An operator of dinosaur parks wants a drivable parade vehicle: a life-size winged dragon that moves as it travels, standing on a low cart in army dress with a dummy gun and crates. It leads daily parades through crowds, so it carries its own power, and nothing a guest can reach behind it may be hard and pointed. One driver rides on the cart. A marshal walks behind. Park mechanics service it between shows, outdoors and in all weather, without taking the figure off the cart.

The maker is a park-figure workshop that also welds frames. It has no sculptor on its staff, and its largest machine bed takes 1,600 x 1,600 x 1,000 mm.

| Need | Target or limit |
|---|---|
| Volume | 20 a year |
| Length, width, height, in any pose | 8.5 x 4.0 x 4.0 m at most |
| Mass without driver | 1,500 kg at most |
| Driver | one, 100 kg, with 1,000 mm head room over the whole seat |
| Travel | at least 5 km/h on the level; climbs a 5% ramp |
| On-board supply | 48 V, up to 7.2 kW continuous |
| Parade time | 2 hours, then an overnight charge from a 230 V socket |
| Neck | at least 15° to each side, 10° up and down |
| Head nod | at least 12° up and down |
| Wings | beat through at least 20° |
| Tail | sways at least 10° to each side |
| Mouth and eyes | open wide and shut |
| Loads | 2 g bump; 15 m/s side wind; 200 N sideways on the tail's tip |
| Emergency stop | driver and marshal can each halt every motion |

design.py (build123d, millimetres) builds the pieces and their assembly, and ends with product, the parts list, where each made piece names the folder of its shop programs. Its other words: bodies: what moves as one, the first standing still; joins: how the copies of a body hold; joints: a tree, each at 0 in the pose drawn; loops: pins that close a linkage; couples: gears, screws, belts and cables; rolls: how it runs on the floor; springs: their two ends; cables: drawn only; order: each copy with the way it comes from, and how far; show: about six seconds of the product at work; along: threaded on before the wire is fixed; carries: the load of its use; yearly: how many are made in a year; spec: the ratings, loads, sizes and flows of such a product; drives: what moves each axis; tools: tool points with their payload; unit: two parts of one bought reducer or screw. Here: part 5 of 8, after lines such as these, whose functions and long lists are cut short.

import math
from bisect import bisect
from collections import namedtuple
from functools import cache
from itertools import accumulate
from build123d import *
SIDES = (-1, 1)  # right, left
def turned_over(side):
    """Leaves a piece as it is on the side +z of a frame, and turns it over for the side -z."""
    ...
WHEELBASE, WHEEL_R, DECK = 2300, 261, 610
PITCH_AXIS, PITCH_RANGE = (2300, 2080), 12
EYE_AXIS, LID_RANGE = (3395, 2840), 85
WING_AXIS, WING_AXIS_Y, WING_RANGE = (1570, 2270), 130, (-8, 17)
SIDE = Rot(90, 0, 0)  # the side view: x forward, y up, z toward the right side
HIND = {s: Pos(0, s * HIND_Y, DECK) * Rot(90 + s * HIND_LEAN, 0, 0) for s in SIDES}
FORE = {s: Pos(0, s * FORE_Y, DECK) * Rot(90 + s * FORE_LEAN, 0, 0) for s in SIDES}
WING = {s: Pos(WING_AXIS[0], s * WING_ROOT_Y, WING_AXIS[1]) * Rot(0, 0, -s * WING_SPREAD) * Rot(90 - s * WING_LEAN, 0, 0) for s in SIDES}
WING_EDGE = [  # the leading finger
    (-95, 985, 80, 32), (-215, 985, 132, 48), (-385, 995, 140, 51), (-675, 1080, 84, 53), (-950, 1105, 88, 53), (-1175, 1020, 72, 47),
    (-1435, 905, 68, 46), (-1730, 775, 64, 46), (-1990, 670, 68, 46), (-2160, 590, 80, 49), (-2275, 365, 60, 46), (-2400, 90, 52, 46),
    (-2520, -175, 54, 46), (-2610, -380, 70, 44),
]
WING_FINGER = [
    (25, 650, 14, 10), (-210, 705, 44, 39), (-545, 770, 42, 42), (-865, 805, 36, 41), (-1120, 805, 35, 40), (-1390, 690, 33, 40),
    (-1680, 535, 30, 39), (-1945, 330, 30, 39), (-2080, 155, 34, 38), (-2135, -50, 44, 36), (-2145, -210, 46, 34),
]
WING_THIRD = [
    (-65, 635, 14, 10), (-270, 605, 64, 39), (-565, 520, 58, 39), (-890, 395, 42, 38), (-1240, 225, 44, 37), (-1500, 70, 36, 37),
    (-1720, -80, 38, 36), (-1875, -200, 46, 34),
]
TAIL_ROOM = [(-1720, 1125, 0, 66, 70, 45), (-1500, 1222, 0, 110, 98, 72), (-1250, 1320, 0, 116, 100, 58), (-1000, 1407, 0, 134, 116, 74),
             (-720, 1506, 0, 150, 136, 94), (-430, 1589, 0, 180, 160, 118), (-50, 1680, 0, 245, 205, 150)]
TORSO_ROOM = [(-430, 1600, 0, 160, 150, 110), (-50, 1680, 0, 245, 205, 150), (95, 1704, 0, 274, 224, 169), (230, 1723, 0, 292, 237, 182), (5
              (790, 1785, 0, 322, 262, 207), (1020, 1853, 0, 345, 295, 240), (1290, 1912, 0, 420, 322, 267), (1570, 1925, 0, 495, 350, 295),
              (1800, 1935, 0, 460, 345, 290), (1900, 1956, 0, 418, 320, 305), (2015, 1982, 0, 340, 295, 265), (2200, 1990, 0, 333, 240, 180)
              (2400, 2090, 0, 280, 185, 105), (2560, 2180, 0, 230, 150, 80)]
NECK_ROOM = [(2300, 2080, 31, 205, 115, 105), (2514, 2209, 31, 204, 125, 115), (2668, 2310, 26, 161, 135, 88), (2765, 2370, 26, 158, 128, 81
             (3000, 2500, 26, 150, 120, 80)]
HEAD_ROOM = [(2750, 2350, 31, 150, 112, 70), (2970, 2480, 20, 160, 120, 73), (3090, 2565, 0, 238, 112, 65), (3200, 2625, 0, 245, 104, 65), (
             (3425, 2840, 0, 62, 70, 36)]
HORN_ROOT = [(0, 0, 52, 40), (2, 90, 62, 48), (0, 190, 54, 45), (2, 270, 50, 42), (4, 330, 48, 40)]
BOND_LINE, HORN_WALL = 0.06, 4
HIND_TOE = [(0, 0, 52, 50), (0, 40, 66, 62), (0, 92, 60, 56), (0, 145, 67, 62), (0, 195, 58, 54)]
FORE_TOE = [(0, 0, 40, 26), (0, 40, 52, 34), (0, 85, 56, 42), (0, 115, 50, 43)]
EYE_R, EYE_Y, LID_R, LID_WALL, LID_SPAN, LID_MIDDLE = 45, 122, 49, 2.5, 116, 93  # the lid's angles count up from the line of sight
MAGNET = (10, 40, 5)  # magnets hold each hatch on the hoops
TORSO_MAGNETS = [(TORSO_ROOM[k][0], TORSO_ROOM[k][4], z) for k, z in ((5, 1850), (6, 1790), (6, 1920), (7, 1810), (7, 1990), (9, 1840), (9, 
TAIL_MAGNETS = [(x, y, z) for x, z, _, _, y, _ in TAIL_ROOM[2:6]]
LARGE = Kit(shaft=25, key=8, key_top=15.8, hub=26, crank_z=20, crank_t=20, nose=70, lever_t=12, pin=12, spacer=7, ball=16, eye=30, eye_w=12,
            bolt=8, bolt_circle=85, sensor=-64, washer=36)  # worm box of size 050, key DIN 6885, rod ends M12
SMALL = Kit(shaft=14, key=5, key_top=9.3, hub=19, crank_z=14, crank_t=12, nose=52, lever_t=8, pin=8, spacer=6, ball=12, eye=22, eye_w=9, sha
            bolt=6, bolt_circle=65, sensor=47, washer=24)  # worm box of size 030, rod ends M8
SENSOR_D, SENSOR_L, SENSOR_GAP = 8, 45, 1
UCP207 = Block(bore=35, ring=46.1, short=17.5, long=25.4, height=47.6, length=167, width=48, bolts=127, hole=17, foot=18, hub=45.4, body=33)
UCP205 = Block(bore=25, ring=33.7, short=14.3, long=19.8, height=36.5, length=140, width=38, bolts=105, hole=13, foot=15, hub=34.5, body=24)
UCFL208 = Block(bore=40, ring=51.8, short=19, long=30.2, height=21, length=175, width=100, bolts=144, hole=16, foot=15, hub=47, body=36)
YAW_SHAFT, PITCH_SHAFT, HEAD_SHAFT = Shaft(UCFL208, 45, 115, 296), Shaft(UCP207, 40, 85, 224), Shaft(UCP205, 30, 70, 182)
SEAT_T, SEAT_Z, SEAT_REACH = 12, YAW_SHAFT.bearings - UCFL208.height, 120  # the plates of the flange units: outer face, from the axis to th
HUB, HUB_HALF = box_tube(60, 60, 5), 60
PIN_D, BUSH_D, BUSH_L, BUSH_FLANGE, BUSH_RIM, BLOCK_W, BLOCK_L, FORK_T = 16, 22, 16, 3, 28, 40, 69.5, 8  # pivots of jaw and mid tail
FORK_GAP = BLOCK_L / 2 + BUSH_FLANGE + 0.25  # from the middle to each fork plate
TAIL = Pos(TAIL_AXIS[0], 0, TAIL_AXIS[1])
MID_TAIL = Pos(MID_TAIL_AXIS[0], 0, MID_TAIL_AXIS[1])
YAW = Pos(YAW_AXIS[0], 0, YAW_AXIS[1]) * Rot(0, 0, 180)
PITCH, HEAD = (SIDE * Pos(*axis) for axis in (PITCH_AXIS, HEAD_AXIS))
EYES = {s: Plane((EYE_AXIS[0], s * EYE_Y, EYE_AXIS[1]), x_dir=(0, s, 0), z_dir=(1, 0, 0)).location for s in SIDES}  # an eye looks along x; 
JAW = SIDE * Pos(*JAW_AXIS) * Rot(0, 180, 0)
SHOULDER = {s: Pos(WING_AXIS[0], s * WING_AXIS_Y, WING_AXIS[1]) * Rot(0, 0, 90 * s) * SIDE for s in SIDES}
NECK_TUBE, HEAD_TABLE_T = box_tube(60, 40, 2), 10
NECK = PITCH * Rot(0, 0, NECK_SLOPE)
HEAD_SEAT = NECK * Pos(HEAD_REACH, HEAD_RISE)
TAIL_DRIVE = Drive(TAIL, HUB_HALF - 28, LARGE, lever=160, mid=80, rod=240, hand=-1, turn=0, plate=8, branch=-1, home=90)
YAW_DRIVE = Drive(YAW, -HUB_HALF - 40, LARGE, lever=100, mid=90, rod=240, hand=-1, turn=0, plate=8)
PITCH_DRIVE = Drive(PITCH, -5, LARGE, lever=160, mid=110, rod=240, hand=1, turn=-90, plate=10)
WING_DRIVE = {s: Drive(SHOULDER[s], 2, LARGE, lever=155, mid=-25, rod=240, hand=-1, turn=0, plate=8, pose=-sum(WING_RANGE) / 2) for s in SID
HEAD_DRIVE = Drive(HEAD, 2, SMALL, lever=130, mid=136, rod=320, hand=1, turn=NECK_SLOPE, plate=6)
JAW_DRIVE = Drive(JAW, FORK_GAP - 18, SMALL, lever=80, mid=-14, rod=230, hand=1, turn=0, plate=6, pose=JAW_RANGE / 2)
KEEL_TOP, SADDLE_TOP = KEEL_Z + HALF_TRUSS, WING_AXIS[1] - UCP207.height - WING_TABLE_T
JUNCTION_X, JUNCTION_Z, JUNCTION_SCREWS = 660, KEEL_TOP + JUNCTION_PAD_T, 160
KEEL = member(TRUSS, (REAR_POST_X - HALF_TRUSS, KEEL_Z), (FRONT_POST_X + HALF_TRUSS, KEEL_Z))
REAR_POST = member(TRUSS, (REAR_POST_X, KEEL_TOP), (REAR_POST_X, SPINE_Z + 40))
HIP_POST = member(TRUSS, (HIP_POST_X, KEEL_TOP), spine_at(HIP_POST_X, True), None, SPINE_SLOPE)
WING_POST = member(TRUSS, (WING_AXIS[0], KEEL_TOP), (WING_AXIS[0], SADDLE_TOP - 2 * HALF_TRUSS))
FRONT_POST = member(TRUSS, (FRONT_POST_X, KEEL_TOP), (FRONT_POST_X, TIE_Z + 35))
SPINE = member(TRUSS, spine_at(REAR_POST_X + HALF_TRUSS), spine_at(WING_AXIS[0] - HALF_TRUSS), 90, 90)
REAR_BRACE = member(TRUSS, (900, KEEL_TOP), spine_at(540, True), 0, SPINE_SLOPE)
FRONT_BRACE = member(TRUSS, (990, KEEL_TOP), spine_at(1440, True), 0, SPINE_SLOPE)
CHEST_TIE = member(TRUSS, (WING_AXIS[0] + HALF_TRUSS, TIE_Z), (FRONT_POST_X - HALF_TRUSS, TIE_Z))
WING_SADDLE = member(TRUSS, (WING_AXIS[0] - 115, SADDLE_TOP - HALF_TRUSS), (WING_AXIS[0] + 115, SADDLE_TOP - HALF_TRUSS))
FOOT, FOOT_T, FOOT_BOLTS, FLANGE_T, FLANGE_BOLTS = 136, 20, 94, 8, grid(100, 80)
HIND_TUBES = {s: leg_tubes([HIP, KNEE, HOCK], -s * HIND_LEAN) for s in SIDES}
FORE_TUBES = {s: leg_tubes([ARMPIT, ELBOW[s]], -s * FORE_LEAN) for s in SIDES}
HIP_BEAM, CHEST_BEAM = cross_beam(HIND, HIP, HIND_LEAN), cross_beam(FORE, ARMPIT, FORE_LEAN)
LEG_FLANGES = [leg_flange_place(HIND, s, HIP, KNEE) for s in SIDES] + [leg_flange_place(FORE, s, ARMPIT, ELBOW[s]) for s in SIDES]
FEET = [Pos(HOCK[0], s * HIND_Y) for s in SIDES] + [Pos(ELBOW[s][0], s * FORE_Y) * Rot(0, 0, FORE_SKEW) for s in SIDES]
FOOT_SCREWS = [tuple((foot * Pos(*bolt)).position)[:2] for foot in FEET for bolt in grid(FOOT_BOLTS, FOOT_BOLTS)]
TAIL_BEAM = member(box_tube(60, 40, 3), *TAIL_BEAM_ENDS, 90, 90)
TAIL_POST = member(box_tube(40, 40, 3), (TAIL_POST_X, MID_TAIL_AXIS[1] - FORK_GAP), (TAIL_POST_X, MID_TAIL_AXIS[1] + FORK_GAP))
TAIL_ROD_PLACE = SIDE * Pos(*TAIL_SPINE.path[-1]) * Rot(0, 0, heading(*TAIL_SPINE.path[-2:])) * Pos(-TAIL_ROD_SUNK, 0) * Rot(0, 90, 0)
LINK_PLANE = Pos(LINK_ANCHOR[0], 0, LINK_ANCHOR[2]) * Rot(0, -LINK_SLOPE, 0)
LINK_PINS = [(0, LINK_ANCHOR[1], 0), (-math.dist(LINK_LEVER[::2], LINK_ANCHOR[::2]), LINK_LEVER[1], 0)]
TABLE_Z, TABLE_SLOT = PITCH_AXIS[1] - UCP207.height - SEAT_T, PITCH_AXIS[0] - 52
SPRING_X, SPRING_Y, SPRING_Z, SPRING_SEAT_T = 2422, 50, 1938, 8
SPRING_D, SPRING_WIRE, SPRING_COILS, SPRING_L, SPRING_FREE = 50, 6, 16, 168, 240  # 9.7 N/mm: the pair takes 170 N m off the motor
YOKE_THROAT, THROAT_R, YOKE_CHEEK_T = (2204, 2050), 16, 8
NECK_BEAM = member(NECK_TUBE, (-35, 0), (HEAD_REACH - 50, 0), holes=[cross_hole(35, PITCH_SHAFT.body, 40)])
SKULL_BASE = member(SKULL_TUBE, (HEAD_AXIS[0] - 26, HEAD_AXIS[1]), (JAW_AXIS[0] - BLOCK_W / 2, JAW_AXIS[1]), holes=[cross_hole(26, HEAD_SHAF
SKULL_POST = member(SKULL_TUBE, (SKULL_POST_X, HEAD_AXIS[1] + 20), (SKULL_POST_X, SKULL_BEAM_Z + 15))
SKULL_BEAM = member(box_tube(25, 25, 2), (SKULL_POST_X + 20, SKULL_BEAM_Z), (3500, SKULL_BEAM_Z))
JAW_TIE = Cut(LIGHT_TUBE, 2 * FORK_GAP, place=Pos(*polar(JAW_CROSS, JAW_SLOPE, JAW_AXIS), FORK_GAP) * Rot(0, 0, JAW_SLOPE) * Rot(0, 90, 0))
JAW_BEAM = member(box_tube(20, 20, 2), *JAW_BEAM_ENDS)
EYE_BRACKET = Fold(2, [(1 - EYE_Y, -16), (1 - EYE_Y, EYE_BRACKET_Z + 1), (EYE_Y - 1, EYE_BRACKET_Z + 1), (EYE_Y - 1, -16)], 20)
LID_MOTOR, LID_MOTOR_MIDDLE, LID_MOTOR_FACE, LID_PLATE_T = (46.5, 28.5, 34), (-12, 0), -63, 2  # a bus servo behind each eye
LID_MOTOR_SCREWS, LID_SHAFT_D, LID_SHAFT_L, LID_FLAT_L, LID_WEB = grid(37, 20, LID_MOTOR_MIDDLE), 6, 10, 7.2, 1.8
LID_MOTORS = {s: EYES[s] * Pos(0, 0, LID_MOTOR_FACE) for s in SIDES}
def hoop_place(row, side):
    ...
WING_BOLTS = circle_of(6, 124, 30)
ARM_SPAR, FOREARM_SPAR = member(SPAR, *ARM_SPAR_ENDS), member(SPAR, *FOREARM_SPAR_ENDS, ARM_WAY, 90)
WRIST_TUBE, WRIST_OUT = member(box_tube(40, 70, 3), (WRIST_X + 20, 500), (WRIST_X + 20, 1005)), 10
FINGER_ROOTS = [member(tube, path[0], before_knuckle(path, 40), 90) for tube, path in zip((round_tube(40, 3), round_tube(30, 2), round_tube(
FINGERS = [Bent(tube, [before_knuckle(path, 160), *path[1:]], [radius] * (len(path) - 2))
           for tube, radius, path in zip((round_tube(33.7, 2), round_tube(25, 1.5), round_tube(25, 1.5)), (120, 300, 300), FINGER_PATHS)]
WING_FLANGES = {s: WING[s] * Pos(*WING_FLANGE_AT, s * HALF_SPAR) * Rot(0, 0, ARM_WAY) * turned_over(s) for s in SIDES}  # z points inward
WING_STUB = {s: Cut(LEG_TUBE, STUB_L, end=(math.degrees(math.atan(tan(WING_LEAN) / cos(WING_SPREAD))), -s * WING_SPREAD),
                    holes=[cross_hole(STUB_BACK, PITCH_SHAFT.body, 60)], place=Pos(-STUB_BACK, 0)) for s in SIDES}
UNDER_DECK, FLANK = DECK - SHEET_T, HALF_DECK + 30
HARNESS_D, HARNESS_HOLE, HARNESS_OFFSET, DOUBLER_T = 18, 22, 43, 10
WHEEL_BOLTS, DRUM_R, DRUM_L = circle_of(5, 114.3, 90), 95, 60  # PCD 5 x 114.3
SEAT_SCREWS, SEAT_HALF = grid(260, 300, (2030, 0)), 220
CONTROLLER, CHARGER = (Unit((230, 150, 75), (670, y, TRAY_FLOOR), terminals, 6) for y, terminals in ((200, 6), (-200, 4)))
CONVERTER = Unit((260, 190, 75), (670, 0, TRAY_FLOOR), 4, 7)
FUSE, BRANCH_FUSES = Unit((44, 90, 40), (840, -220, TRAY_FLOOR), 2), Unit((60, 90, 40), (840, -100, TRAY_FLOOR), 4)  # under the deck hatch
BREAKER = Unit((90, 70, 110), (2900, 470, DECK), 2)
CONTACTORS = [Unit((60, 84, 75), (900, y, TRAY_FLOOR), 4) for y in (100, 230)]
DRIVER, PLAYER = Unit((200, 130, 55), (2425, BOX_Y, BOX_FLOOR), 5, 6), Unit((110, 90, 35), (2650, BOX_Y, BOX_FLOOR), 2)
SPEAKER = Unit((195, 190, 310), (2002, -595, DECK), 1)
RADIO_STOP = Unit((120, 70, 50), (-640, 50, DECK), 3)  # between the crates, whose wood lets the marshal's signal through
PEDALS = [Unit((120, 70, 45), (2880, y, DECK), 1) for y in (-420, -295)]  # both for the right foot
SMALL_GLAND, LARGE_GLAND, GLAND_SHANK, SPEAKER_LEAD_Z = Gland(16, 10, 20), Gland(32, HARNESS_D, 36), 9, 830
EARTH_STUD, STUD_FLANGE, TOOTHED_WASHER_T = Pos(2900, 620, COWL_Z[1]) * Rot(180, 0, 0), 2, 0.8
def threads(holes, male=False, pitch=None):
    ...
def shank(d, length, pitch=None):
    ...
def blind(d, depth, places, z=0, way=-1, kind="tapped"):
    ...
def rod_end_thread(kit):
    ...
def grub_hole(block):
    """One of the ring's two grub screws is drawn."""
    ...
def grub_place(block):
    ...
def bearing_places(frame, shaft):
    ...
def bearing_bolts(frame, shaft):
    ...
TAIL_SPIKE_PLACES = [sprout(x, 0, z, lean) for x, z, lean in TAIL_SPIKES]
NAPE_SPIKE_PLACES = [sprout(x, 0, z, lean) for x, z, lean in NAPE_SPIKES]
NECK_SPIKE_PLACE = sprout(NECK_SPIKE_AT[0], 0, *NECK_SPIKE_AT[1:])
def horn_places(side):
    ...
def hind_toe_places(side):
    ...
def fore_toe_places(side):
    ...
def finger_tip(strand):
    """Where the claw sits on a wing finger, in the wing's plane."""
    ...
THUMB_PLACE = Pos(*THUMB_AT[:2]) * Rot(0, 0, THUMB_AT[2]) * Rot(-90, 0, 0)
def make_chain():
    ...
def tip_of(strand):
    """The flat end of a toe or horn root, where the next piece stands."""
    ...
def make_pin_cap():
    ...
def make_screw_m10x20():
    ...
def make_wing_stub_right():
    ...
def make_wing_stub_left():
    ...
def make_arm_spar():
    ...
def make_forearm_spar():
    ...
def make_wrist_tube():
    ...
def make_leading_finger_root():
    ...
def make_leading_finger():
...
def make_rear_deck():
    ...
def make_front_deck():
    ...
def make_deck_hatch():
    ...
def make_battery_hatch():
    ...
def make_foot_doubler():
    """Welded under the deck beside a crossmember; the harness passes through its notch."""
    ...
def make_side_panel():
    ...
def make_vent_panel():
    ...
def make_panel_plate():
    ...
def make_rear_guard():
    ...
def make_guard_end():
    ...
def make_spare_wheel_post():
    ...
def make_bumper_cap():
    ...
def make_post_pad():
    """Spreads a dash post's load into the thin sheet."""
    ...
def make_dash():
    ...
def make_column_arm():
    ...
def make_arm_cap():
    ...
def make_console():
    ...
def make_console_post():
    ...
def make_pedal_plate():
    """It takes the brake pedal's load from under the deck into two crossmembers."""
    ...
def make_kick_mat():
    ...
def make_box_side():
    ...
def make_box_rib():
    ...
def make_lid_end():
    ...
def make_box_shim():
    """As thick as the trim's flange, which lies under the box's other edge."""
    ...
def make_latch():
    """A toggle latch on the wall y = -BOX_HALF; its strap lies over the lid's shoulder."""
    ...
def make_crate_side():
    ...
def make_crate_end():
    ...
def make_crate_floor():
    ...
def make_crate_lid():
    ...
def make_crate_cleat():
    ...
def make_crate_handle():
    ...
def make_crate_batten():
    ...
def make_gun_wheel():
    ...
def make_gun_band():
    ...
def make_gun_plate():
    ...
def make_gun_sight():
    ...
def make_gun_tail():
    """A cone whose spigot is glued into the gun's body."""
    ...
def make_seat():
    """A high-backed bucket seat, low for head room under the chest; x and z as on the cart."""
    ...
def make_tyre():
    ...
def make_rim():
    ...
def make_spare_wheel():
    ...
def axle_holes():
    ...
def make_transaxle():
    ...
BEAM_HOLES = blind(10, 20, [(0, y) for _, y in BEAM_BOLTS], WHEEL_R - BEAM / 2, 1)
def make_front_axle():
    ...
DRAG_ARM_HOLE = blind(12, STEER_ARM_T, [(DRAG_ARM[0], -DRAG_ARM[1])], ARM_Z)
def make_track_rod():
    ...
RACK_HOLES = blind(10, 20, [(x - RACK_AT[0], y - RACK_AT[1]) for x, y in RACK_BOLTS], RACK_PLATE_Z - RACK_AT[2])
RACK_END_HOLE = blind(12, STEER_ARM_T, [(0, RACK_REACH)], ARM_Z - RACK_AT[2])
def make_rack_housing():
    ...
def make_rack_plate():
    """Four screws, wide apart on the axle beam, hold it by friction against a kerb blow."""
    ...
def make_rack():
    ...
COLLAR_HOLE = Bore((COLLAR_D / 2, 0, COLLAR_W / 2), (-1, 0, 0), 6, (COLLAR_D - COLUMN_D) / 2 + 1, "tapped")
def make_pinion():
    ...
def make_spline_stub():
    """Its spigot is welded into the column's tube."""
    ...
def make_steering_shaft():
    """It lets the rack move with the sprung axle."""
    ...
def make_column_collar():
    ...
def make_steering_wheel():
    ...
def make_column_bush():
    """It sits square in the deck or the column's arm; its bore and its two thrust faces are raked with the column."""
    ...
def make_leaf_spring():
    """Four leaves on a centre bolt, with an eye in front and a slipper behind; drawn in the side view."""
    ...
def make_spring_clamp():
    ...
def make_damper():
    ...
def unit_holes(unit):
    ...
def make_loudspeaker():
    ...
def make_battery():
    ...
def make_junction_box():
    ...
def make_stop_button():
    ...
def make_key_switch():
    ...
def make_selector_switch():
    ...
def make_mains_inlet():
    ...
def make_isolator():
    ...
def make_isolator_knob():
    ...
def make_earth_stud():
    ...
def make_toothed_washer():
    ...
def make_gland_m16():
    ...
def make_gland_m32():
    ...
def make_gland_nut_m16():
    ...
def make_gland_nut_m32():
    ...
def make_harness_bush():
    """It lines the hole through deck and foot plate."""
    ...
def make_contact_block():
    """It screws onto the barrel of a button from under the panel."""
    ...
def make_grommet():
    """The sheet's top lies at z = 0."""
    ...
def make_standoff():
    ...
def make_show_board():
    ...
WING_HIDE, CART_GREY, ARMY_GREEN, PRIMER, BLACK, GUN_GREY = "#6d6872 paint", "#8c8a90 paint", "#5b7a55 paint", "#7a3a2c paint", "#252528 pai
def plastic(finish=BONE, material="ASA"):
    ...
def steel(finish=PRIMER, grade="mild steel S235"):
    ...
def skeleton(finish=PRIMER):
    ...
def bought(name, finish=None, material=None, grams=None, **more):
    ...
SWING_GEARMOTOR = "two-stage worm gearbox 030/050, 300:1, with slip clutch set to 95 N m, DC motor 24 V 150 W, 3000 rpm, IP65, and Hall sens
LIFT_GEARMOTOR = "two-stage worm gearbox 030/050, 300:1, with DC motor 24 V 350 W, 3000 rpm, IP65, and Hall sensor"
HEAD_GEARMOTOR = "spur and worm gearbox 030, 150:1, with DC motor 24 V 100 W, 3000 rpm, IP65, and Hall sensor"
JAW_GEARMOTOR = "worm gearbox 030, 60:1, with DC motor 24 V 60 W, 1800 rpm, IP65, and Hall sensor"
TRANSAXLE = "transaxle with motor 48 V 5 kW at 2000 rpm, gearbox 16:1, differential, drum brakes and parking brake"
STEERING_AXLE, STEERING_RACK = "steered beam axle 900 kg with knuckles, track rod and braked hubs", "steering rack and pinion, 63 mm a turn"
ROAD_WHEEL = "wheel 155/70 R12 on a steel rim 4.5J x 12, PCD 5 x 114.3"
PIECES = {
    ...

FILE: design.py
    "Pin cap": (make_pin_cap, skeleton("zinc steel")),
    "Screw M10x20": (make_screw_m10x20, bought("ISO4762 M10x20")),
    "Wing stub right": (make_wing_stub_right, skeleton(WING_HIDE)),
    "Wing stub left": (make_wing_stub_left, skeleton(WING_HIDE)),
    "Stub flange": (make_stub_flange, skeleton(WING_HIDE)),
    "Wing flange": (make_wing_flange, skeleton(WING_HIDE)),
    "Arm spar": (make_arm_spar, skeleton()),
    "Forearm spar": (make_forearm_spar, skeleton()),
    "Wrist tube": (make_wrist_tube, skeleton()),
    "Leading finger root": (make_leading_finger_root, skeleton()),
    "Leading finger": (make_leading_finger, skeleton()),
    "Middle finger root": (make_middle_finger_root, skeleton()),
    "Middle finger": (make_middle_finger, skeleton()),
    "Last finger root": (make_last_finger_root, skeleton()),
    "Last finger": (make_last_finger, skeleton()),
    "Flange unit": (make_flange_unit, bought("two-bolt flange bearing UCFL208, bore 40, sealed and greased for life", "#2f5f8f paint", "cast iron", 1321)),
    "Flange unit ring": (make_flange_unit_ring, bought("two-bolt flange bearing UCFL208, bore 40, sealed and greased for life", "steel", "bearing steel 100Cr6", 279, threads=threads([grub_hole(UCFL208)]))),
    "Flange bolt M12x30": (make_flange_bolt_m12x30, bought("hex flange bolt DIN 6921 M12x30", "zinc steel", "steel", threads=shank(12, 30))),
    "Grub screw": (make_grub_screw, bought("ISO4026 M6x6")),
    "Pillow block": (make_pillow_block, bought("housed bearing UCP207, bore 35, sealed and greased for life", "#2f5f8f paint", "cast iron", 1384)),
    "Pillow block ring": (make_pillow_block_ring, bought("housed bearing UCP207, bore 35, sealed and greased for life", "steel", "bearing steel 100Cr6", 216, threads=threads([grub_hole(UCP207)]))),
    "Small pillow block": (make_small_pillow_block, bought("housed bearing UCP205, bore 25, sealed and greased for life", "#2f5f8f paint", "cast iron", 715)),
    "Small pillow block ring": (make_small_pillow_block_ring, bought("housed bearing UCP205, bore 25, sealed and greased for life", "steel", "bearing steel 100Cr6", 86, threads=threads([grub_hole(UCP205)]))),
    "Flange bolt M10x25": (make_flange_bolt_m10x25, bought("hex flange bolt DIN 6921 M10x25", "zinc steel", "steel", threads=shank(10, 25))),
    "Swing motor": (make_swing_motor, bought(SWING_GEARMOTOR, "#4a6f9e paint", "aluminium A380", 5600, threads=threads(gearbox_holes(LARGE)))),
    "Swing motor shaft": (make_swing_motor_shaft, bought(SWING_GEARMOTOR, "steel", "steel C45", 600, threads=threads(end_thread(LARGE)))),
    "Lift motor": (make_lift_motor, bought(LIFT_GEARMOTOR, "#4a6f9e paint", "aluminium A380", 6900, threads=threads(gearbox_holes(LARGE)))),
    "Lift motor shaft": (make_lift_motor_shaft, bought(LIFT_GEARMOTOR, "steel", "steel C45", 600, threads=threads(end_thread(LARGE)))),
    "Head motor": (make_head_motor, bought(HEAD_GEARMOTOR, "#4a6f9e paint", "aluminium A380", 2300, threads=threads(gearbox_holes(SMALL)))),
    "Head motor shaft": (make_head_motor_shaft, bought(HEAD_GEARMOTOR, "steel", "steel C45", 200, threads=threads(end_thread(SMALL)))),
    "Jaw motor": (make_jaw_motor, bought(JAW_GEARMOTOR, "#4a6f9e paint", "aluminium A380", 1800, threads=threads(gearbox_holes(SMALL)))),
    "Jaw motor shaft": (make_jaw_motor_shaft, bought(JAW_GEARMOTOR, "steel", "steel C45", 200, threads=threads(end_thread(SMALL)))),
    "End washer": (make_end_washer, skeleton("zinc steel")),
    "Small end washer": (make_small_end_washer, skeleton("zinc steel")),
    "End screw": (make_end_screw, bought("ISO10642 M6x16")),
    "Home sensor": (make_home_sensor, bought("inductive sensor M8 x 1, range 2, PNP, 10 to 30 V, with plug", "nickel", "brass", 20, threads=shank(SENSOR_D, SENSOR_L, 1))),
    "Sensor nut": (make_sensor_nut, bought("thin lock nut M8 x 1 of the sensor", "nickel", "brass", 3, threads=threads(blind(SENSOR_D, 4, [(0, 0)], 4), pitch=1))),
    "Crank": (make_crank, skeleton("zinc steel")),
    "Screw M8x20": (make_screw_m8x20, bought("ISO4762 M8x20")),
    "Rod end": (make_rod_end, bought("rod end bearing ISO 12240-4 K, female M12, PTFE-lined", "zinc steel", "steel", 81, threads=threads([rod_end_thread(LARGE)]))),
    "Rod end ball": (make_rod_end_ball, bought("rod end bearing ISO 12240-4 K, female M12, PTFE-lined", "steel", "bearing steel 100Cr6", 26)),
    "Spacer": (make_spacer, steel("zinc steel", "alloy steel 42CrMo4")),
    "Screw M12x45": (make_screw_m12x45, bought("ISO4762 M12x45")),
    "Screw M12x55": (make_screw_m12x55, bought("ISO4762 M12x55")),
    "Safety washer": (make_safety_washer, bought("ISO7089 M12")),
    "Thin nut M12": (make_thin_nut_m12, bought("ISO4035 M12")),
    "Small crank": (make_small_crank, skeleton("zinc steel")),
    "Screw M6x16": (make_screw_m6x16, bought("ISO4762 M6x16")),
    "Small rod end": (make_small_rod_end, bought("rod end bearing ISO 12240-4 K, female M8, PTFE-lined", "zinc steel", "steel", 33, threads=threads([rod_end_thread(SMALL)]))),
    "Small rod end ball": (make_small_rod_end_ball, bought("rod end bearing ISO 12240-4 K, female M8, PTFE-lined", "steel", "bearing steel 100Cr6", 10)),
    "Small spacer": (make_small_spacer, steel("zinc steel", "alloy steel 42CrMo4")),
    "Screw M8x30": (make_screw_m8x30, bought("ISO4762 M8x30")),
    "Thin nut M8": (make_thin_nut_m8, bought("ISO4035 M8")),
    "Rod M12x180": (make_rod_m12x180, bought("ROD M12x180")),
    "Rod M12x330": (make_rod_m12x330, bought("ROD M12x330")),
    "Rod M8x275": (make_rod_m8x275, bought("ROD M8x275")),
    "Rod M8x185": (make_rod_m8x185, bought("ROD M8x185")),
    "Tail link": (make_tail_link, skeleton()),
    "Link plug": (make_link_plug, skeleton()),
    "Rod M12x60": (make_rod_m12x60, bought("ROD M12x60")),
    "Rail": (make_rail, steel(BLACK)),
    "Crossmember": (make_crossmember, steel(BLACK)),
    "Hatch crossmember": (make_hatch_crossmember, steel(CART_GREY)),
    "Foreleg crossmember": (make_foreleg_crossmember, steel(BLACK)),
    "Deck bearer": (make_deck_bearer, steel(BLACK)),
    "Rear stringer": (make_rear_stringer, steel(BLACK)),
    "Middle stringer": (make_middle_stringer, steel(BLACK)),
    "Deck packer": (make_deck_packer, steel(BLACK)),
    "Pedal plate": (make_pedal_plate, steel(BLACK)),
    "Rear sill": (make_rear_sill, steel(CART_GREY)),
    "Front sill": (make_front_sill, steel(CART_GREY)),
    "Spring hanger": (make_spring_hanger, steel(BLACK)),
    "Foot doubler": (make_foot_doubler, steel(BLACK)),
    "Rear deck": (make_rear_deck, steel(CART_GREY)),
    "Front deck": (make_front_deck, steel(CART_GREY)),
    "Skirt post": (make_skirt_post, steel(CART_GREY)),
    "Skirt sill": (make_skirt_sill, steel(CART_GREY)),
    "Side panel": (make_side_panel, steel(CART_GREY)),
    "Vent panel": (make_vent_panel, steel(CART_GREY)),
    "Panel plate": (make_panel_plate, steel(GUN_GREY)),
    "Step": (make_step, steel(CART_GREY)),
    "Rear guard": (make_rear_guard, steel(CART_GREY)),
    "Guard end": (make_guard_end, steel(CART_GREY)),
    "Spare wheel post": (make_spare_wheel_post, steel(CART_GREY)),
    "Lashing rail": (make_lashing_rail, steel(CART_GREY)),
    "Cowl": (make_cowl, steel(CART_GREY)),
    "Dash post": (make_dash_post, steel(CART_GREY)),
    "Post pad": (make_post_pad, steel(CART_GREY)),
    "Dash": (make_dash, steel(CART_GREY)),
    "Column arm": (make_column_arm, steel(CART_GREY)),
    "Arm cap": (make_arm_cap, steel(CART_GREY)),
    "Console": (make_console, steel(CART_GREY)),
    "Console post": (make_console_post, steel(CART_GREY)),
    "Bumper post": (make_bumper_post, steel(CART_GREY)),
    "Bumper": (make_bumper, steel(BLACK)),
    "Bumper cap": (make_bumper_cap, steel(CART_GREY)),
    "Peg": (make_peg, steel(CART_GREY)),
    "Guard stud": (make_guard_stud, steel(GUN_GREY)),
    "Pedestal": (make_pedestal, steel(GUN_GREY)),
    "Gun post": (make_gun_post, steel(GUN_GREY)),
    "Gun stay": (make_gun_stay, steel(GUN_GREY)),
    "Gun body": (make_gun_body, steel(GUN_GREY)),
    "Gun jacket": (make_gun_jacket, steel(BLACK)),
    "Magazine": (make_magazine, steel(BLACK)),
    "Barrel": (make_barrel, steel(GUN_GREY)),
    "Gun wheel": (make_gun_wheel, steel("#7a5238 paint")),
    "Gun band": (make_gun_band, steel(BLACK)),
    "Gun plate": (make_gun_plate, steel(GUN_GREY)),
    "Gun sight": (make_gun_sight, steel(GUN_GREY)),
    "Gun bulkhead": (make_gun_bulkhead, steel(GUN_GREY)),
    "Muzzle": (make_muzzle, steel(GUN_GREY)),
    "Gun rod": (make_gun_rod, bought("EPDM round cord 12 x 140, 70 Shore A", "#7a5238 rubber", "rubber", 20)),
    "Gun knob": (make_gun_knob, steel("#7a5238 paint")),
    "Gun tail": (make_gun_tail, plastic(GUN_GREY, "PETG")),
    "Rail sleeve": (make_rail_sleeve, steel(BLACK)),
    "Transaxle": (make_transaxle, bought(TRANSAXLE, BLACK, "cast iron", 50000, threads=threads(axle_holes()))),
    "Front axle": (make_front_axle, bought(STEERING_AXLE, BLACK, "steel", 13000, threads=threads(axle_holes() + BEAM_HOLES))),
    "Rear hub": (make_rear_hub, bought(TRANSAXLE, "#6b5148 paint", "cast iron", 4000, threads=threads(blind(12, 26, WHEEL_BOLTS)))),
    "Front hub": (make_front_hub, bought(STEERING_AXLE, "zinc steel", "cast iron", 4000, threads=threads(blind(12, 26, WHEEL_BOLTS)))),
    "Knuckle right": (make_knuckle_right, bought(STEERING_AXLE, BLACK, "steel", 3000)),
    "Knuckle left": (make_knuckle_left, bought(STEERING_AXLE, BLACK, "steel", 3000, threads=threads(DRAG_ARM_HOLE))),
    "Track rod": (make_track_rod, bought(STEERING_AXLE, BLACK, "steel", 1500)),
    "Tyre": (make_tyre, bought(ROAD_WHEEL, "#3a3c44 rubber", "rubber", 5500)),
    "Rim": (make_rim, bought(ROAD_WHEEL, "#eba21e paint", "steel", 4500)),
    "Flange bolt M12x25": (make_flange_bolt_m12x25, bought("hex flange bolt DIN 6921 M12x25", "zinc steel", "steel", threads=shank(12, 25))),
    "Leaf spring": (make_leaf_spring, bought("slipper leaf spring 760 x 44, 4 leaves, 450 kg", BLACK, "spring steel", 5200)),
    "Spring clamp": (make_spring_clamp, steel("zinc steel")),
    "Screw M10x55": (make_screw_m10x55, bought("ISO4762 M10x55")),
    "Slipper sleeve": (make_slipper_sleeve, steel("zinc steel")),
    "Screw M12x80": (make_screw_m12x80, bought("ISO4762 M12x80")),
    "Lock nut M12": (make_lock_nut_m12, bought("ISO7040 M12")),
    "Damper": (make_damper, bought("telescopic damper, 277 between eyes, bore 12", BLACK, "steel", 1000)),
    "Screw M12x70": (make_screw_m12x70, bought("ISO4762 M12x70")),
    "Screw M12x120": (make_screw_m12x120, bought("ISO4762 M12x120")),
    "Rack plate": (make_rack_plate, steel(BLACK)),
    "Rack housing": (make_rack_housing, bought(STEERING_RACK, "aluminium", "aluminium A380", 1400, threads=threads(RACK_HOLES))),
    "Rack": (make_rack, bought(STEERING_RACK, "steel", "steel C45", 1000, threads=threads(RACK_END_HOLE))),
    "Pinion": (make_pinion, bought(STEERING_RACK, "steel", "steel C45", 200)),
    "Lock screw M10x25": (make_lock_screw_m10x25, bought("self-locking hex bolt with ribbed flange M10x25, 10.9", "zinc steel", "steel", threads=shank(10, 25))),
    "Steering column": (make_steering_column, steel(BLACK)),
    "Column bush": (make_column_bush, plastic("black plastic")),
    "Steering shaft": (make_steering_shaft, bought("telescopic steering shaft with two universal joints, 300 long, 80 of travel, pinch yokes 5/8 inch x 36", "zinc steel", "steel", 1100)),
    "Column collar": (make_column_collar, bought("set collar DIN 705, bore 22", "zinc steel", "steel", 70, threads=threads([COLLAR_HOLE]))),
    "Steering wheel": (make_steering_wheel, bought("steering wheel 320, padded steel, pinch boss 5/8 inch x 36", "black plastic", "steel", 900)),
    "Spline stub": (make_spline_stub, bought("weld-in steering stub, spline 5/8 inch x 36", "steel", "structural steel S355", 120)),
    "Screw M8x45": (make_screw_m8x45, bought("ISO4762 M8x45")),
    "Battery tray": (make_battery_tray, steel(BLACK)),
    "Tray nut bar": (make_tray_nut_bar, steel(BLACK)),
    "Screw M10x65": (make_screw_m10x65, bought("ISO4762 M10x65")),
    "Battery": (make_battery, bought("sealed deep-cycle battery GC2, 6 V 225 Ah", "#5a1f24 plastic", "lead and PP", 28500)),
    "Battery strap": (make_battery_strap, steel("zinc steel")),
    "Strap washer": (make_strap_washer, bought("large or penny washer ISO7093 M8, 24 x 2, zinc steel", "zinc steel", "mild steel", 6.2)),
    "Lock nut M8": (make_lock_nut_m8, bought("ISO7040 M8")),
    "Tray bearer": (make_tray_bearer, steel(BLACK)),
    "Side stop": (make_side_stop, steel(BLACK)),
    "End stop": (make_end_stop, steel(BLACK)),
    "Traction controller": (make_traction_controller, bought("AC motor controller 48 V 275 A with brake output", "aluminium", "aluminium", 3000, threads=threads(unit_holes(CONTROLLER)))),
    "Converter": (make_converter, bought("DC-DC converter 48 V to 24 V, 3000 W, fused", "aluminium", "aluminium", 4500, threads=threads(unit_holes(CONVERTER)))),
    "Charger": (make_charger, bought("sealed on-board charger 230 V to 48 V 20 A, isolated, with mains fuse and drive interlock", "aluminium", "aluminium", 3500, threads=threads(unit_holes(CHARGER)))),
    "Mains breaker": (make_mains_breaker, bought("RCBO 230 V 10 A, 30 mA, 2 poles, in a box IP65 with glands", "grey plastic", "polycarbonate", 450, threads=threads(unit_holes(BREAKER)))),
    "Main fuse": (make_main_fuse, bought("fuse holder with ANL fuse 160 A", "black plastic", "bakelite", 200, threads=threads(unit_holes(FUSE)))),
    "Isolator": (make_isolator, bought("battery isolator switch 48 V 300 A, IP67, for a hole of 22, with stud covers", "black plastic", "bakelite", 300, threads=threads(blind(22, 18, [(0, 0)]), pitch=1))),
    "Isolator knob": (make_isolator_knob, bought("lockable red knob of the isolator, with its barrel M22 x 1", "red plastic", "PA6", 50, threads=shank(22, 18, 1))),
    "Branch fuses": (make_branch_fuses, bought("covered fuse block 58 V with fuses 5 A, 30 A and 80 A", "black plastic", "PA6", 150, threads=threads(unit_holes(BRANCH_FUSES)))),
    "Motor driver": (make_motor_driver, bought("8-channel DC motor driver 24 V, 30 A a channel, Hall inputs, RS485, outlet with 10 A fuse", "aluminium", "aluminium", 1300, threads=threads(unit_holes(DRIVER)))),
    "Sound player": (make_sound_player, bought("sound player with amplifier 24 V 100 W", "black paint", "aluminium", 350, threads=threads(unit_holes(PLAYER)))),
    "Contactor": (make_contactor, bought("contactor 200 A, coil 48 V", "black plastic", "bakelite", 600, threads=threads(unit_holes(CONTACTORS[0])))),
    "Radio stop": (make_radio_stop, bought("safety-rated radio stop: receiver 48 V in a box IP65 with 3 glands, relay open on stop or lost signal, and belt transmitter", "grey plastic", "polycarbonate", 500, threads=threads(unit_holes(RADIO_STOP)))),
    "Screw M6x12": (make_screw_m6x12, bought("ISO4762 M6x12")),
    "Screw M6x20": (make_screw_m6x20, bought("ISO4762 M6x20")),
    "Tapping screw": (make_tapping_screw, bought("TAPPING 4.8x13")),
    "Rear trim right": (make_rear_trim_right, steel(CART_GREY)),
    "Rear trim left": (make_rear_trim_left, steel(CART_GREY)),
    "Front trim right": (make_front_trim_right, steel(CART_GREY)),
    "Front trim left": (make_front_trim_left, steel(CART_GREY)),
    "Deck hatch": (make_deck_hatch, steel(CART_GREY)),
    "Battery hatch": (make_battery_hatch, steel(CART_GREY)),
    "Hatch handle": (make_hatch_handle, steel(BLACK)),
    "Kick mat": (make_kick_mat, {"material": "rubber", "finish": "black rubber"}),
    "Seat": (make_seat, bought("high-backed bucket seat on rails", "#2b2c31 plastic", "vinyl on foam", 9000, threads=threads(blind(8, 20, SEAT_SCREWS, DECK, 1)))),
    "Screw M8x16": (make_screw_m8x16, bought("ISO4762 M8x16")),
    "Accelerator": (make_accelerator, bought("accelerator pedal with Hall sensor, 5 V", BLACK, "steel", 700, threads=threads(unit_holes(PEDALS[0])))),
    "Brake pedal": (make_brake_pedal, bought("brake pedal with master cylinder", BLACK, "steel", 1800, threads=threads(unit_holes(PEDALS[1])))),
    "Loudspeaker": (make_loudspeaker, bought("outdoor loudspeaker 100 W, 8 ohm", "#34363a plastic", "PP", 4500, threads=threads(unit_holes(SPEAKER)))),
    "Stop button": (make_stop_button, bought("emergency stop head 22 mm, twist release", "red plastic", "PA6", 40, threads=shank(22, 18, 1))),
    "Key switch": (make_key_switch, bought("key switch head 22 mm, 2 positions", "chrome", "zinc", 70, threads=shank(22, 18, 1))),
    "Contact block": (make_contact_block, bought("contact block for 22 mm heads, 1 NO and 2 NC, 60 V 6 A", "black plastic", "PA6", 30, threads=threads(blind(22, 18, [(0, 0)]), pitch=1))),
    "Selector switch": (make_selector_switch, bought("selector switch head 22 mm", "black plastic", "PA6", 30, threads=shank(22, 18, 1))),
    "Mains inlet": (make_mains_inlet, bought("panel inlet 230 V 16 A, 3 poles, IP67, with cap and cord grip", "black plastic", "PA6", 45, threads=shank(22, 18, 1))),
    "Inlet nut": (make_inlet_nut, bought("ring nut M22 x 1 of the inlet", "black plastic", "PA6", 4, threads=threads(blind(22, 6, [(0, 0)]), pitch=1))),
    "Earth stud": (make_earth_stud, bought("earthing weld stud M8x20 with contact flange, capped while the dash is painted", "nickel", "mild steel S235", 10, threads=threads(blind(8, 20 - STUD_FLANGE, [(0, 0)], 20), True))),
    "Toothed washer": (make_toothed_washer, bought("toothed lock washer DIN 6798 A 8.4", "zinc steel", "spring steel", 1)),
    "Spare wheel": (make_spare_wheel, bought("solid-tyred wheel 356 x 64, bore 13.5", "#4a4c52 rubber", "rubber", 3500)),
    "Crate floor": (make_crate_floor, {"material": "plywood", "finish": "#4c6a3a paint"}),
    "Crate end": (make_crate_end, {"material": "plywood", "finish": "#4c6a3a paint"}),
    "Crate side": (make_crate_side, {"material": "plywood", "finish": "#4c6a3a paint"}),
    "Crate cleat": (make_crate_cleat, {"material": "pine", "finish": "#4c6a3a paint"}),
    "Crate handle": (make_crate_handle, {"material": "pine", "finish": "#4c6a3a paint"}),
    "Crate lid": (make_crate_lid, {"material": "plywood", "finish": "#4c6a3a paint"}),
    "Crate batten": (make_crate_batten, {"material": "pine", "finish": "#4c6a3a paint"}),
    "Show box": (make_show_box, steel(ARMY_GREEN)),
    "Box lid": (make_box_lid, steel(ARMY_GREEN)),
    "Lid rim": (make_lid_rim, steel(ARMY_GREEN)),
    "Lid gasket": (make_lid_gasket, {"material": "foam", "finish": "black rubber"}),
    "Staple": (make_staple, steel(ARMY_GREEN)),
    "Box side": (make_box_side, steel(ARMY_GREEN)),
    "Box rib": (make_box_rib, steel(ARMY_GREEN)),
    "Lid end": (make_lid_end, steel(ARMY_GREEN)),
    "Latch": (make_latch, bought("toggle latch with strap, 24 wide", "#6b4a3a paint", "steel", 90)),
    "Box shim": (make_box_shim, steel("zinc steel")),
    "Grommet": (make_grommet, bought("open rubber grommet for a hole of 32", "black rubber", "rubber", 5)),
    "Gland M16": (make_gland_m16, bought("cable gland M16 x 1.5, IP68, with sealing ring, for 5 to 10", "black plastic", "PA6", 8, threads=shank(16, GLAND_SHANK, 1.5))),
    "Gland nut M16": (make_gland_nut_m16, bought("lock nut M16 x 1.5 for a cable gland", "black plastic", "PA6", 3, threads=threads(blind(16, 5, [(0, 0)], 5), pitch=1.5))),
    "Gland M32": (make_gland_m32, bought("cable gland M32 x 1.5, IP68, with sealing ring, for 13 to 21", "black plastic", "PA6", 30, threads=shank(32, GLAND_SHANK, 1.5))),
    "Gland nut M32": (make_gland_nut_m32, bought("lock nut M32 x 1.5 for a cable gland", "black plastic", "PA6", 7, threads=threads(blind(32, 5, [(0, 0)], 5), pitch=1.5))),
    "Standoff": (make_standoff, bought("STANDOFF M3x10")),
    "Show board": (make_show_board, {"material": "FR4", "finish": "green"}),
    "Junction box": (make_junction_box, bought("junction box IP65 with 16 keyed sockets", "grey plastic", "polycarbonate", 450)),
    "Harness bush": (make_harness_bush, bought("slit rubber cable bush 22 x 18 x 22", "black rubber", "rubber", 4)),
    "Chain": (make_chain, bought("long-link steel chain 5 x 35, 3.3 m", "#55504e paint", "steel", 1400)),
}

if __name__ == "__main__":
    part = {name: make() for name, (make, _) in PIECES.items()}
    assembly = Compound(children=[
        # skins
        SIDE * part["Torso right"],  # Torso right-1
        SIDE * part["Torso left"],  # Torso left-1
        SIDE * part["Rump right"],  # Rump right-1
        SIDE * part["Rump left"],  # Rump left-1
        SIDE * part["Torso hatch"],  # Torso hatch-1
        SIDE * part["Tail right"],  # Tail right-1
        SIDE * part["Tail left"],  # Tail left-1
        SIDE * part["Tail hatch"],  # Tail hatch-1

        *[Pos(x, y + MAGNET[2], z) * SIDE * part["Magnet"] for x, y, z in TORSO_MAGNETS + TAIL_MAGNETS],  # Magnet
        SIDE * part["Tail end right"],  # Tail end right-1
        SIDE * part["Tail end left"],  # Tail end left-1
        SIDE * part["Collar right"],  # Collar right-1
        SIDE * part["Collar left"],  # Collar left-1
        SIDE * part["Neck right"],  # Neck right-1
        SIDE * part["Neck left"],  # Neck left-1
        SIDE * part["Head right"],  # Head right-1
        SIDE * part["Head left"],  # Head left-1
        SIDE * part["Jaw right"],  # Jaw right-1
        SIDE * part["Jaw left"],  # Jaw left-1
        SIDE * part["Neck flap"],  # Neck flap-1
        HIND[-1] * part["Hind leg outer right"],  # Hind leg outer right-1
        HIND[1] * part["Hind leg outer left"],  # Hind leg outer left-1
        HIND[-1] * part["Hind leg inner right"],  # Hind leg inner right-1
        HIND[1] * part["Hind leg inner left"],  # Hind leg inner left-1
        FORE[-1] * part["Foreleg outer right"],  # Foreleg outer right-1
        FORE[1] * part["Foreleg outer left"],  # Foreleg outer left-1
        FORE[-1] * part["Foreleg inner right"],  # Foreleg inner right-1
        FORE[1] * part["Foreleg inner left"],  # Foreleg inner left-1
        WING[-1] * part["Wing pad outer right"],  # Wing pad outer right-1
        WING[1] * part["Wing pad outer left"],  # Wing pad outer left-1
        WING[-1] * part["Wing pad inner right"],  # Wing pad inner right-1
        WING[1] * part["Wing pad inner left"],  # Wing pad inner left-1
        WING[-1] * part["Leading wing pad outer right"],  # Leading wing pad outer right-1
        WING[1] * part["Leading wing pad outer left"],  # Leading wing pad outer left-1
        WING[-1] * part["Middle wing pad outer right"],  # Middle wing pad outer right-1
        WING[1] * part["Middle wing pad outer left"],  # Middle wing pad outer left-1
        WING[-1] * part["Last wing pad outer right"],  # Last wing pad outer right-1
        WING[1] * part["Last wing pad outer left"],  # Last wing pad outer left-1
        WING[-1] * part["Leading wing pad inner right"],  # Leading wing pad inner right-1
        WING[1] * part["Leading wing pad inner left"],  # Leading wing pad inner left-1
        WING[-1] * part["Middle wing pad inner right"],  # Middle wing pad inner right-1
        WING[1] * part["Middle wing pad inner left"],  # Middle wing pad inner left-1
        WING[-1] * part["Last wing pad inner right"],  # Last wing pad inner right-1
        WING[1] * part["Last wing pad inner left"],  # Last wing pad inner left-1
        WING[-1] * part["Membrane right"],  # Membrane right-1
        WING[1] * part["Membrane left"],  # Membrane left-1
        SIDE * part["Tongue"],  # Tongue-1
        SIDE * part["Palate"],  # Palate-1
        # horns, spikes, toes and claws
        *[place * part["Tail spike"] for place in TAIL_SPIKE_PLACES],  # Tail spike
        *[place * part["Nape spike"] for place in NAPE_SPIKE_PLACES],  # Nape spike
        NECK_SPIKE_PLACE * part["Neck spike"],  # Neck spike-1
        *[horn_places(s)[0] * part["Horn root"] for s in SIDES],  # Horn root
        *[horn_places(s)[1] * part["Crown horn"] for s in SIDES],  # Crown horn
        *[horn_places(s)[2] * part["Cheek horn"] for s in SIDES],  # Cheek horn
        *[horn_places(s)[3] * part["Jaw horn"] for s in SIDES],  # Jaw horn
        *[horn_places(s)[0] * tip_of(HORN_ROOT) * Pos(0, 0, BOND_LINE) * part["Horn"] for s in SIDES],  # Horn
        *[place * part["Hind toe"] for s in SIDES for place in hind_toe_places(s)],  # Hind toe
        *[place * tip_of(HIND_TOE) * part["Hind claw"] for s in SIDES for place in hind_toe_places(s)],  # Hind claw
        *[place * part["Fore toe"] for s in SIDES for place in fore_toe_places(s)],  # Fore toe
        *[place * tip_of(FORE_TOE) * part["Fore claw"] for s in SIDES for place in fore_toe_places(s)],  # Fore claw
        *[WING[s] * finger_tip(WING_EDGE) * part["Wing claw"] for s in SIDES],  # Wing claw
        *[WING[s] * finger_tip(finger) * part["Finger claw"] for s in SIDES for finger in (WING_FINGER, WING_THIRD)],  # Finger claw
        *[WING[s] * THUMB_PLACE * part["Thumb claw"] for s in SIDES],  # Thumb claw
        *[place * part["Tooth"] for s in SIDES for place in tooth_places(s)[0]],  # Tooth
        *[place * part["Small tooth"] for s in SIDES for place in tooth_places(s)[1]],  # Small tooth
        # torso truss
        SIDE * KEEL.place * part["Keel"],  # Keel-1
        SIDE * REAR_POST.place * part["Rear post"],  # Rear post-1
        SIDE * HIP_POST.place * part["Hip post"],  # Hip post-1
        SIDE * WING_POST.place * part["Wing post"],  # Wing post-1
        SIDE * FRONT_POST.place * part["Front post"],  # Front post-1
        SIDE * REAR_BRACE.place * part["Rear brace"],  # Rear brace-1
        SIDE * FRONT_BRACE.place * part["Front brace"],  # Front brace-1
        SIDE * SPINE.place * part["Spine"],  # Spine-1
        SIDE * CHEST_TIE.place * part["Chest tie"],  # Chest tie-1
        SIDE * WING_SADDLE.place * part["Wing saddle"],  # Wing saddle-1
        HIP_BEAM.place * part["Hip beam"],  # Hip beam-1
        CHEST_BEAM.place * part["Chest beam"],  # Chest beam-1
        *[place * Pos(0, 0, FLANGE_T) * part["Body flange"] for place in LEG_FLANGES],  # Body flange
        *[frame * Pos(0, 0, z) * part["Bearing plate"] for frame in (TAIL, YAW) for z in (-SEAT_Z, SEAT_Z - SEAT_T)],  # Bearing plate
        TAIL_DRIVE.frame * part["Tail motor plate"],  # Tail motor plate-1
        YAW_DRIVE.frame * part["Yaw motor plate"],  # Yaw motor plate-1
        *[WING_DRIVE[s].frame * part["Wing motor plate"] for s in SIDES],  # Wing motor plate
        *[Pos(WING_AXIS[0] + s * PITCH_SHAFT.bearings, 0, SADDLE_TOP) * part["Wing table"] for s in SIDES],  # Wing table
        LINK_PLANE * Pos(0, 0, -SEAT_T) * part["Link anchor"],  # Link anchor-1
        Pos(JUNCTION_X, 0, KEEL_TOP) * part["Junction pad"],  # Junction pad-1
        *[hoop_place(TORSO_ROOM[2], s) * part["Torso hoop A"] for s in SIDES],  # Torso hoop A
        *[hoop_place(TORSO_ROOM[4], s) * part["Torso hoop B"] for s in SIDES],  # Torso hoop B
        *[hoop_place(TORSO_ROOM[5], s) * part["Torso hoop C"] for s in SIDES],  # Torso hoop C
        *[hoop_place(TORSO_ROOM[6], s) * part["Torso hoop D"] for s in SIDES],  # Torso hoop D
        *[hoop_place(TORSO_ROOM[7], s) * part["Torso hoop E"] for s in SIDES],  # Torso hoop E
        *[hoop_place(TORSO_ROOM[9], s) * part["Torso hoop F"] for s in SIDES],  # Torso hoop F
        # leg posts
        *[HIND[s] * HIND_TUBES[1][0].place * part["Thigh tube"] for s in SIDES],  # Thigh tube
        *[HIND[s] * HIND_TUBES[1][1].place * part["Shank tube"] for s in SIDES],  # Shank tube
        HIND[-1] * HIND_TUBES[-1][2].place * part["Ankle tube right"],  # Ankle tube right-1
        HIND[1] * HIND_TUBES[1][2].place * part["Ankle tube left"],  # Ankle tube left-1
        FORE[-1] * FORE_TUBES[-1][0].place * part["Upper arm tube right"],  # Upper arm tube right-1
        FORE[-1] * FORE_TUBES[-1][1].place * part["Forearm tube right"],  # Forearm tube right-1
        FORE[1] * FORE_TUBES[1][0].place * part["Upper arm tube left"],  # Upper arm tube left-1
        FORE[1] * FORE_TUBES[1][1].place * part["Forearm tube left"],  # Forearm tube left-1
        *[place * part["Leg flange"] for place in LEG_FLANGES],  # Leg flange
        *[foot * Pos(0, 0, DECK) * part["Foot plate"] for foot in FEET],  # Foot plate
        *[place * Pos(*bolt) * Rot(180, 0, 0) * part["Screw M12x20"] for place in LEG_FLANGES for bolt in FLANGE_BOLTS],  # Screw M12x20
        *[Pos(*bolt, UNDER_DECK - DOUBLER_T) * Rot(180, 0, 0) * part["Screw M16x30"] for bolt in FOOT_SCREWS],  # Screw M16x30
        # shafts and hubs
        *[frame * part["Yaw shaft"] for frame in (TAIL, YAW)],  # Yaw shaft
        *[frame * part["Pitch shaft"] for frame in (PITCH, *SHOULDER.values())],  # Pitch shaft
        HEAD * part["Head shaft"],  # Head shaft-1
        *[frame * HUB_TUBE.place * part["Hub tube"] for frame in (TAIL, YAW)],  # Hub tube
        YAW * Pos(0, 0, HUB_HALF) * part["Hub cap"],  # Hub cap-1
        TAIL * Pos(0, 0, -HUB_HALF - SEAT_T) * part["Stop fork"],  # Stop fork-1
        TAIL_DRIVE.arm * part["Tail lever"],  # Tail lever-1
        YAW_DRIVE.arm * part["Yaw lever"],  # Yaw lever-1
        PITCH_DRIVE.arm * part["Pitch lever"],  # Pitch lever-1
        HEAD_DRIVE.arm * part["Head lever"],  # Head lever-1
        *[WING_DRIVE[s].arm * part["Wing lever"] for s in SIDES],  # Wing lever
        *[frame * PIVOT_BLOCK.place * part["Pivot block"] for frame in (MID_TAIL, JAW)],  # Pivot block
        # tail
        SIDE * TAIL_BEAM.place * part["Tail beam"],  # Tail beam-1
        SIDE * TAIL_POST.place * part["Tail post"],  # Tail post-1
        *[MID_TAIL * Pos(0, 0, z) * part["Fork plate"] for z in (-FORK_GAP - FORK_T, FORK_GAP)],  # Fork plate
        *[hoop_place(TAIL_ROOM[2], s) * part["Tail hoop A"] for s in SIDES],  # Tail hoop A
        *[hoop_place(TAIL_ROOM[3], s) * part["Tail hoop B"] for s in SIDES],  # Tail hoop B
        *[hoop_place(TAIL_ROOM[4], s) * part["Tail hoop C"] for s in SIDES],  # Tail hoop C
        *[hoop_place(TAIL_ROOM[5], s) * part["Tail hoop D"] for s in SIDES],  # Tail hoop D
        SIDE * part["Tail spine"],  # Tail spine-1
        LINK_PLANE * Pos(LINK_PINS[1][0], 0, -SEAT_T) * part["Link lever"],  # Link lever-1
        TAIL_ROD_PLACE * part["Tail rod"],  # Tail rod-1
        TAIL_ROD_PLACE * part["Rod ferrule"],  # Rod ferrule-1
        # neck
        PITCH_DRIVE.frame * part["Yoke plate"],  # Yoke plate-1
        *[PITCH_DRIVE.frame * Pos(0, 0, z) * part["Yoke cheek"] for z in (PITCH_DRIVE.plate, -YOKE_CHEEK_T)],  # Yoke cheek
        Pos(PITCH_AXIS[0], 0, TABLE_Z) * part["Pitch table"],  # Pitch table-1
        Pos(SPRING_X, 0, SPRING_Z - SPRING_SEAT_T) * part["Spring seat"],  # Spring seat-1
        *[Pos(SPRING_X, s * SPRING_Y, z) * turned_over(way) * part["Spring spigot"] for z, way in ((SPRING_Z, 1), (SPRING_Z + SPRING_L, -1)) for s in SIDES],  # Spring spigot
        *[Pos(SPRING_X, s * SPRING_Y, SPRING_Z) * part["Balance spring"] for s in SIDES],  # Balance spring
        NECK * NECK_BEAM.place * part["Neck beam"],  # Neck beam-1
        *[Pos(SPRING_X, 0, SPRING_Z + SPRING_L) * Rot(0, 0, 90 - 90 * s) * part["Spring ear"] for s in SIDES],  # Spring ear
        HEAD_SEAT * Pos(0, -UCP205.height - HEAD_TABLE_T) * Rot(-90, 0, 0) * part["Head table"],  # Head table-1
        HEAD_DRIVE.frame * part["Head motor plate"],  # Head motor plate-1
        *[hoop_place(NECK_ROOM[2], s) * part["Neck hoop A"] for s in SIDES],  # Neck hoop A
        *[hoop_place(NECK_ROOM[3], s) * part["Neck hoop B"] for s in SIDES],  # Neck hoop B
        # head
        SIDE * SKULL_BASE.place * part["Skull base"],  # Skull base-1
        SIDE * SKULL_POST.place * part["Skull post"],  # Skull post-1
        SIDE * SKULL_BEAM.place * part["Skull beam"],  # Skull beam-1
        JAW_DRIVE.frame * part["Jaw motor plate"],  # Jaw motor plate-1
        Pos(EYE_AXIS[0] + LID_MOTOR_FACE, 0, EYE_AXIS[1]) * Rot(0, 0, 90) * SIDE * part["Lid motor plate"],  # Lid motor plate-1
        Pos(EYE_AXIS[0] - EYE_BRACKET.length / 2, 0, EYE_AXIS[1]) * part["Eye bracket"],  # Eye bracket-1
        *[hoop_place(HEAD_ROOM[2], s) * part["Head hoop"] for s in SIDES],  # Head hoop
        *[JAW * Pos(0, 0, z) * part["Jaw plate"] for z in (-FORK_GAP - FORK_T, FORK_GAP)],  # Jaw plate
        SIDE * JAW_TIE.place * part["Jaw tie"],  # Jaw tie-1
        SIDE * JAW_BEAM.place * part["Jaw beam"],  # Jaw beam-1
        *[EYES[s] * Rot(0, 90, 0) * part["Eye"] for s in SIDES],  # Eye
        *[EYES[s] * Rot(0, 0, s * LID_MIDDLE) * part["Eyelid"] for s in SIDES],  # Eyelid
        *[LID_MOTORS[s] * part["Lid motor"] for s in SIDES],  # Lid motor
        *[LID_MOTORS[s] * Rot(0, 0, s * LID_MIDDLE) * part["Lid motor shaft"] for s in SIDES],  # Lid motor shaft
        *[LID_MOTORS[s] * Pos(*hole, LID_PLATE_T) * part["Screw M3x6"] for s in SIDES for hole in LID_MOTOR_SCREWS],  # Screw M3x6
        *[LID_MOTORS[s] * Pos(0, 0, LID_SHAFT_L + LID_WEB) * part["Screw M3x6"] for s in SIDES],  # Screw M3x6
        # pivots of the mid tail and the jaw
        *[frame * turned_over(s) * Pos(0, 0, BLOCK_L / 2) * part["Bush"] for frame in (MID_TAIL, JAW) for s in SIDES],  # Bush
        *[frame * part["Pivot pin"] for frame in (MID_TAIL, JAW)],  # Pivot pin
        *[frame * Pos(0, 0, PIN_SHOULDER) * part["Pin cap"] for frame in (MID_TAIL, JAW)],  # Pin cap
        *[frame * Pos(0, 0, PIN_SHOULDER + PIN_CAP_T) * part["Screw M10x20"] for frame in (MID_TAIL, JAW)],  # Screw M10x20
        # wing frames
        SHOULDER[-1] * WING_STUB[-1].place * part["Wing stub right"],  # Wing stub right-1
        SHOULDER[1] * WING_STUB[1].place * part["Wing stub left"],  # Wing stub left-1
        *[WING_FLANGES[s] * Pos(0, 0, FLANGE_T) * part["Stub flange"] for s in SIDES],  # Stub flange
        *[WING_FLANGES[s] * part["Wing flange"] for s in SIDES],  # Wing flange
        *[WING[s] * ARM_SPAR.place * part["Arm spar"] for s in SIDES],  # Arm spar
        *[WING[s] * FOREARM_SPAR.place * part["Forearm spar"] for s in SIDES],  # Forearm spar
        *[WING[s] * Pos(0, 0, -s * WRIST_OUT) * WRIST_TUBE.place * part["Wrist tube"] for s in SIDES],  # Wrist tube
        *[WING[s] * Pos(0, 0, -s * FINGER_ROOTS[0].section["d"] / 2) * FINGER_ROOTS[0].place * part["Leading finger root"] for s in SIDES],  # Leading finger root
        *[WING[s] * Pos(0, 0, -s * (FINGER_ROOTS[0].section["wall"] + FINGERS[0].section["d"] / 2)) * part["Leading finger"] for s in SIDES],  # Leading finger
        *[WING[s] * Pos(0, 0, -s * FINGER_ROOTS[1].section["d"] / 2) * FINGER_ROOTS[1].place * part["Middle finger root"] for s in SIDES],  # Middle finger root
        *[WING[s] * Pos(0, 0, -s * (FINGER_ROOTS[1].section["wall"] + FINGERS[1].section["d"] / 2)) * part["Middle finger"] for s in SIDES],  # Middle finger
        *[WING[s] * Pos(0, 0, -s * FINGER_ROOTS[2].section["d"] / 2) * FINGER_ROOTS[2].place * part["Last finger root"] for s in SIDES],  # Last finger root
        *[WING[s] * Pos(0, 0, -s * (FINGER_ROOTS[2].section["wall"] + FINGERS[2].section["d"] / 2)) * part["Last finger"] for s in SIDES],  # Last finger
        *[WING_FLANGES[s] * Pos(*bolt) * Rot(180, 0, 0) * part["Screw M12x20"] for s in SIDES for bolt in WING_BOLTS],  # Screw M12x20
        # housed bearings
        *[place * part["Flange unit"] for frame in (TAIL, YAW) for place in bearing_places(frame, YAW_SHAFT)],  # Flange unit
        *[place * part["Flange unit ring"] for frame in (TAIL, YAW) for place in bearing_places(frame, YAW_SHAFT)],  # Flange unit ring
        *[place * part["Flange bolt M12x30"] for frame in (TAIL, YAW) for place in bearing_bolts(frame, YAW_SHAFT)],  # Flange bolt M12x30
        *[place * grub_place(UCFL208) * part["Grub screw"] for frame in (TAIL, YAW) for place in bearing_places(frame, YAW_SHAFT)],  # Grub screw
        *[place * part["Pillow block"] for frame in (PITCH, SHOULDER[-1], SHOULDER[1]) for place in bearing_places(frame, PITCH_SHAFT)],  # Pillow block
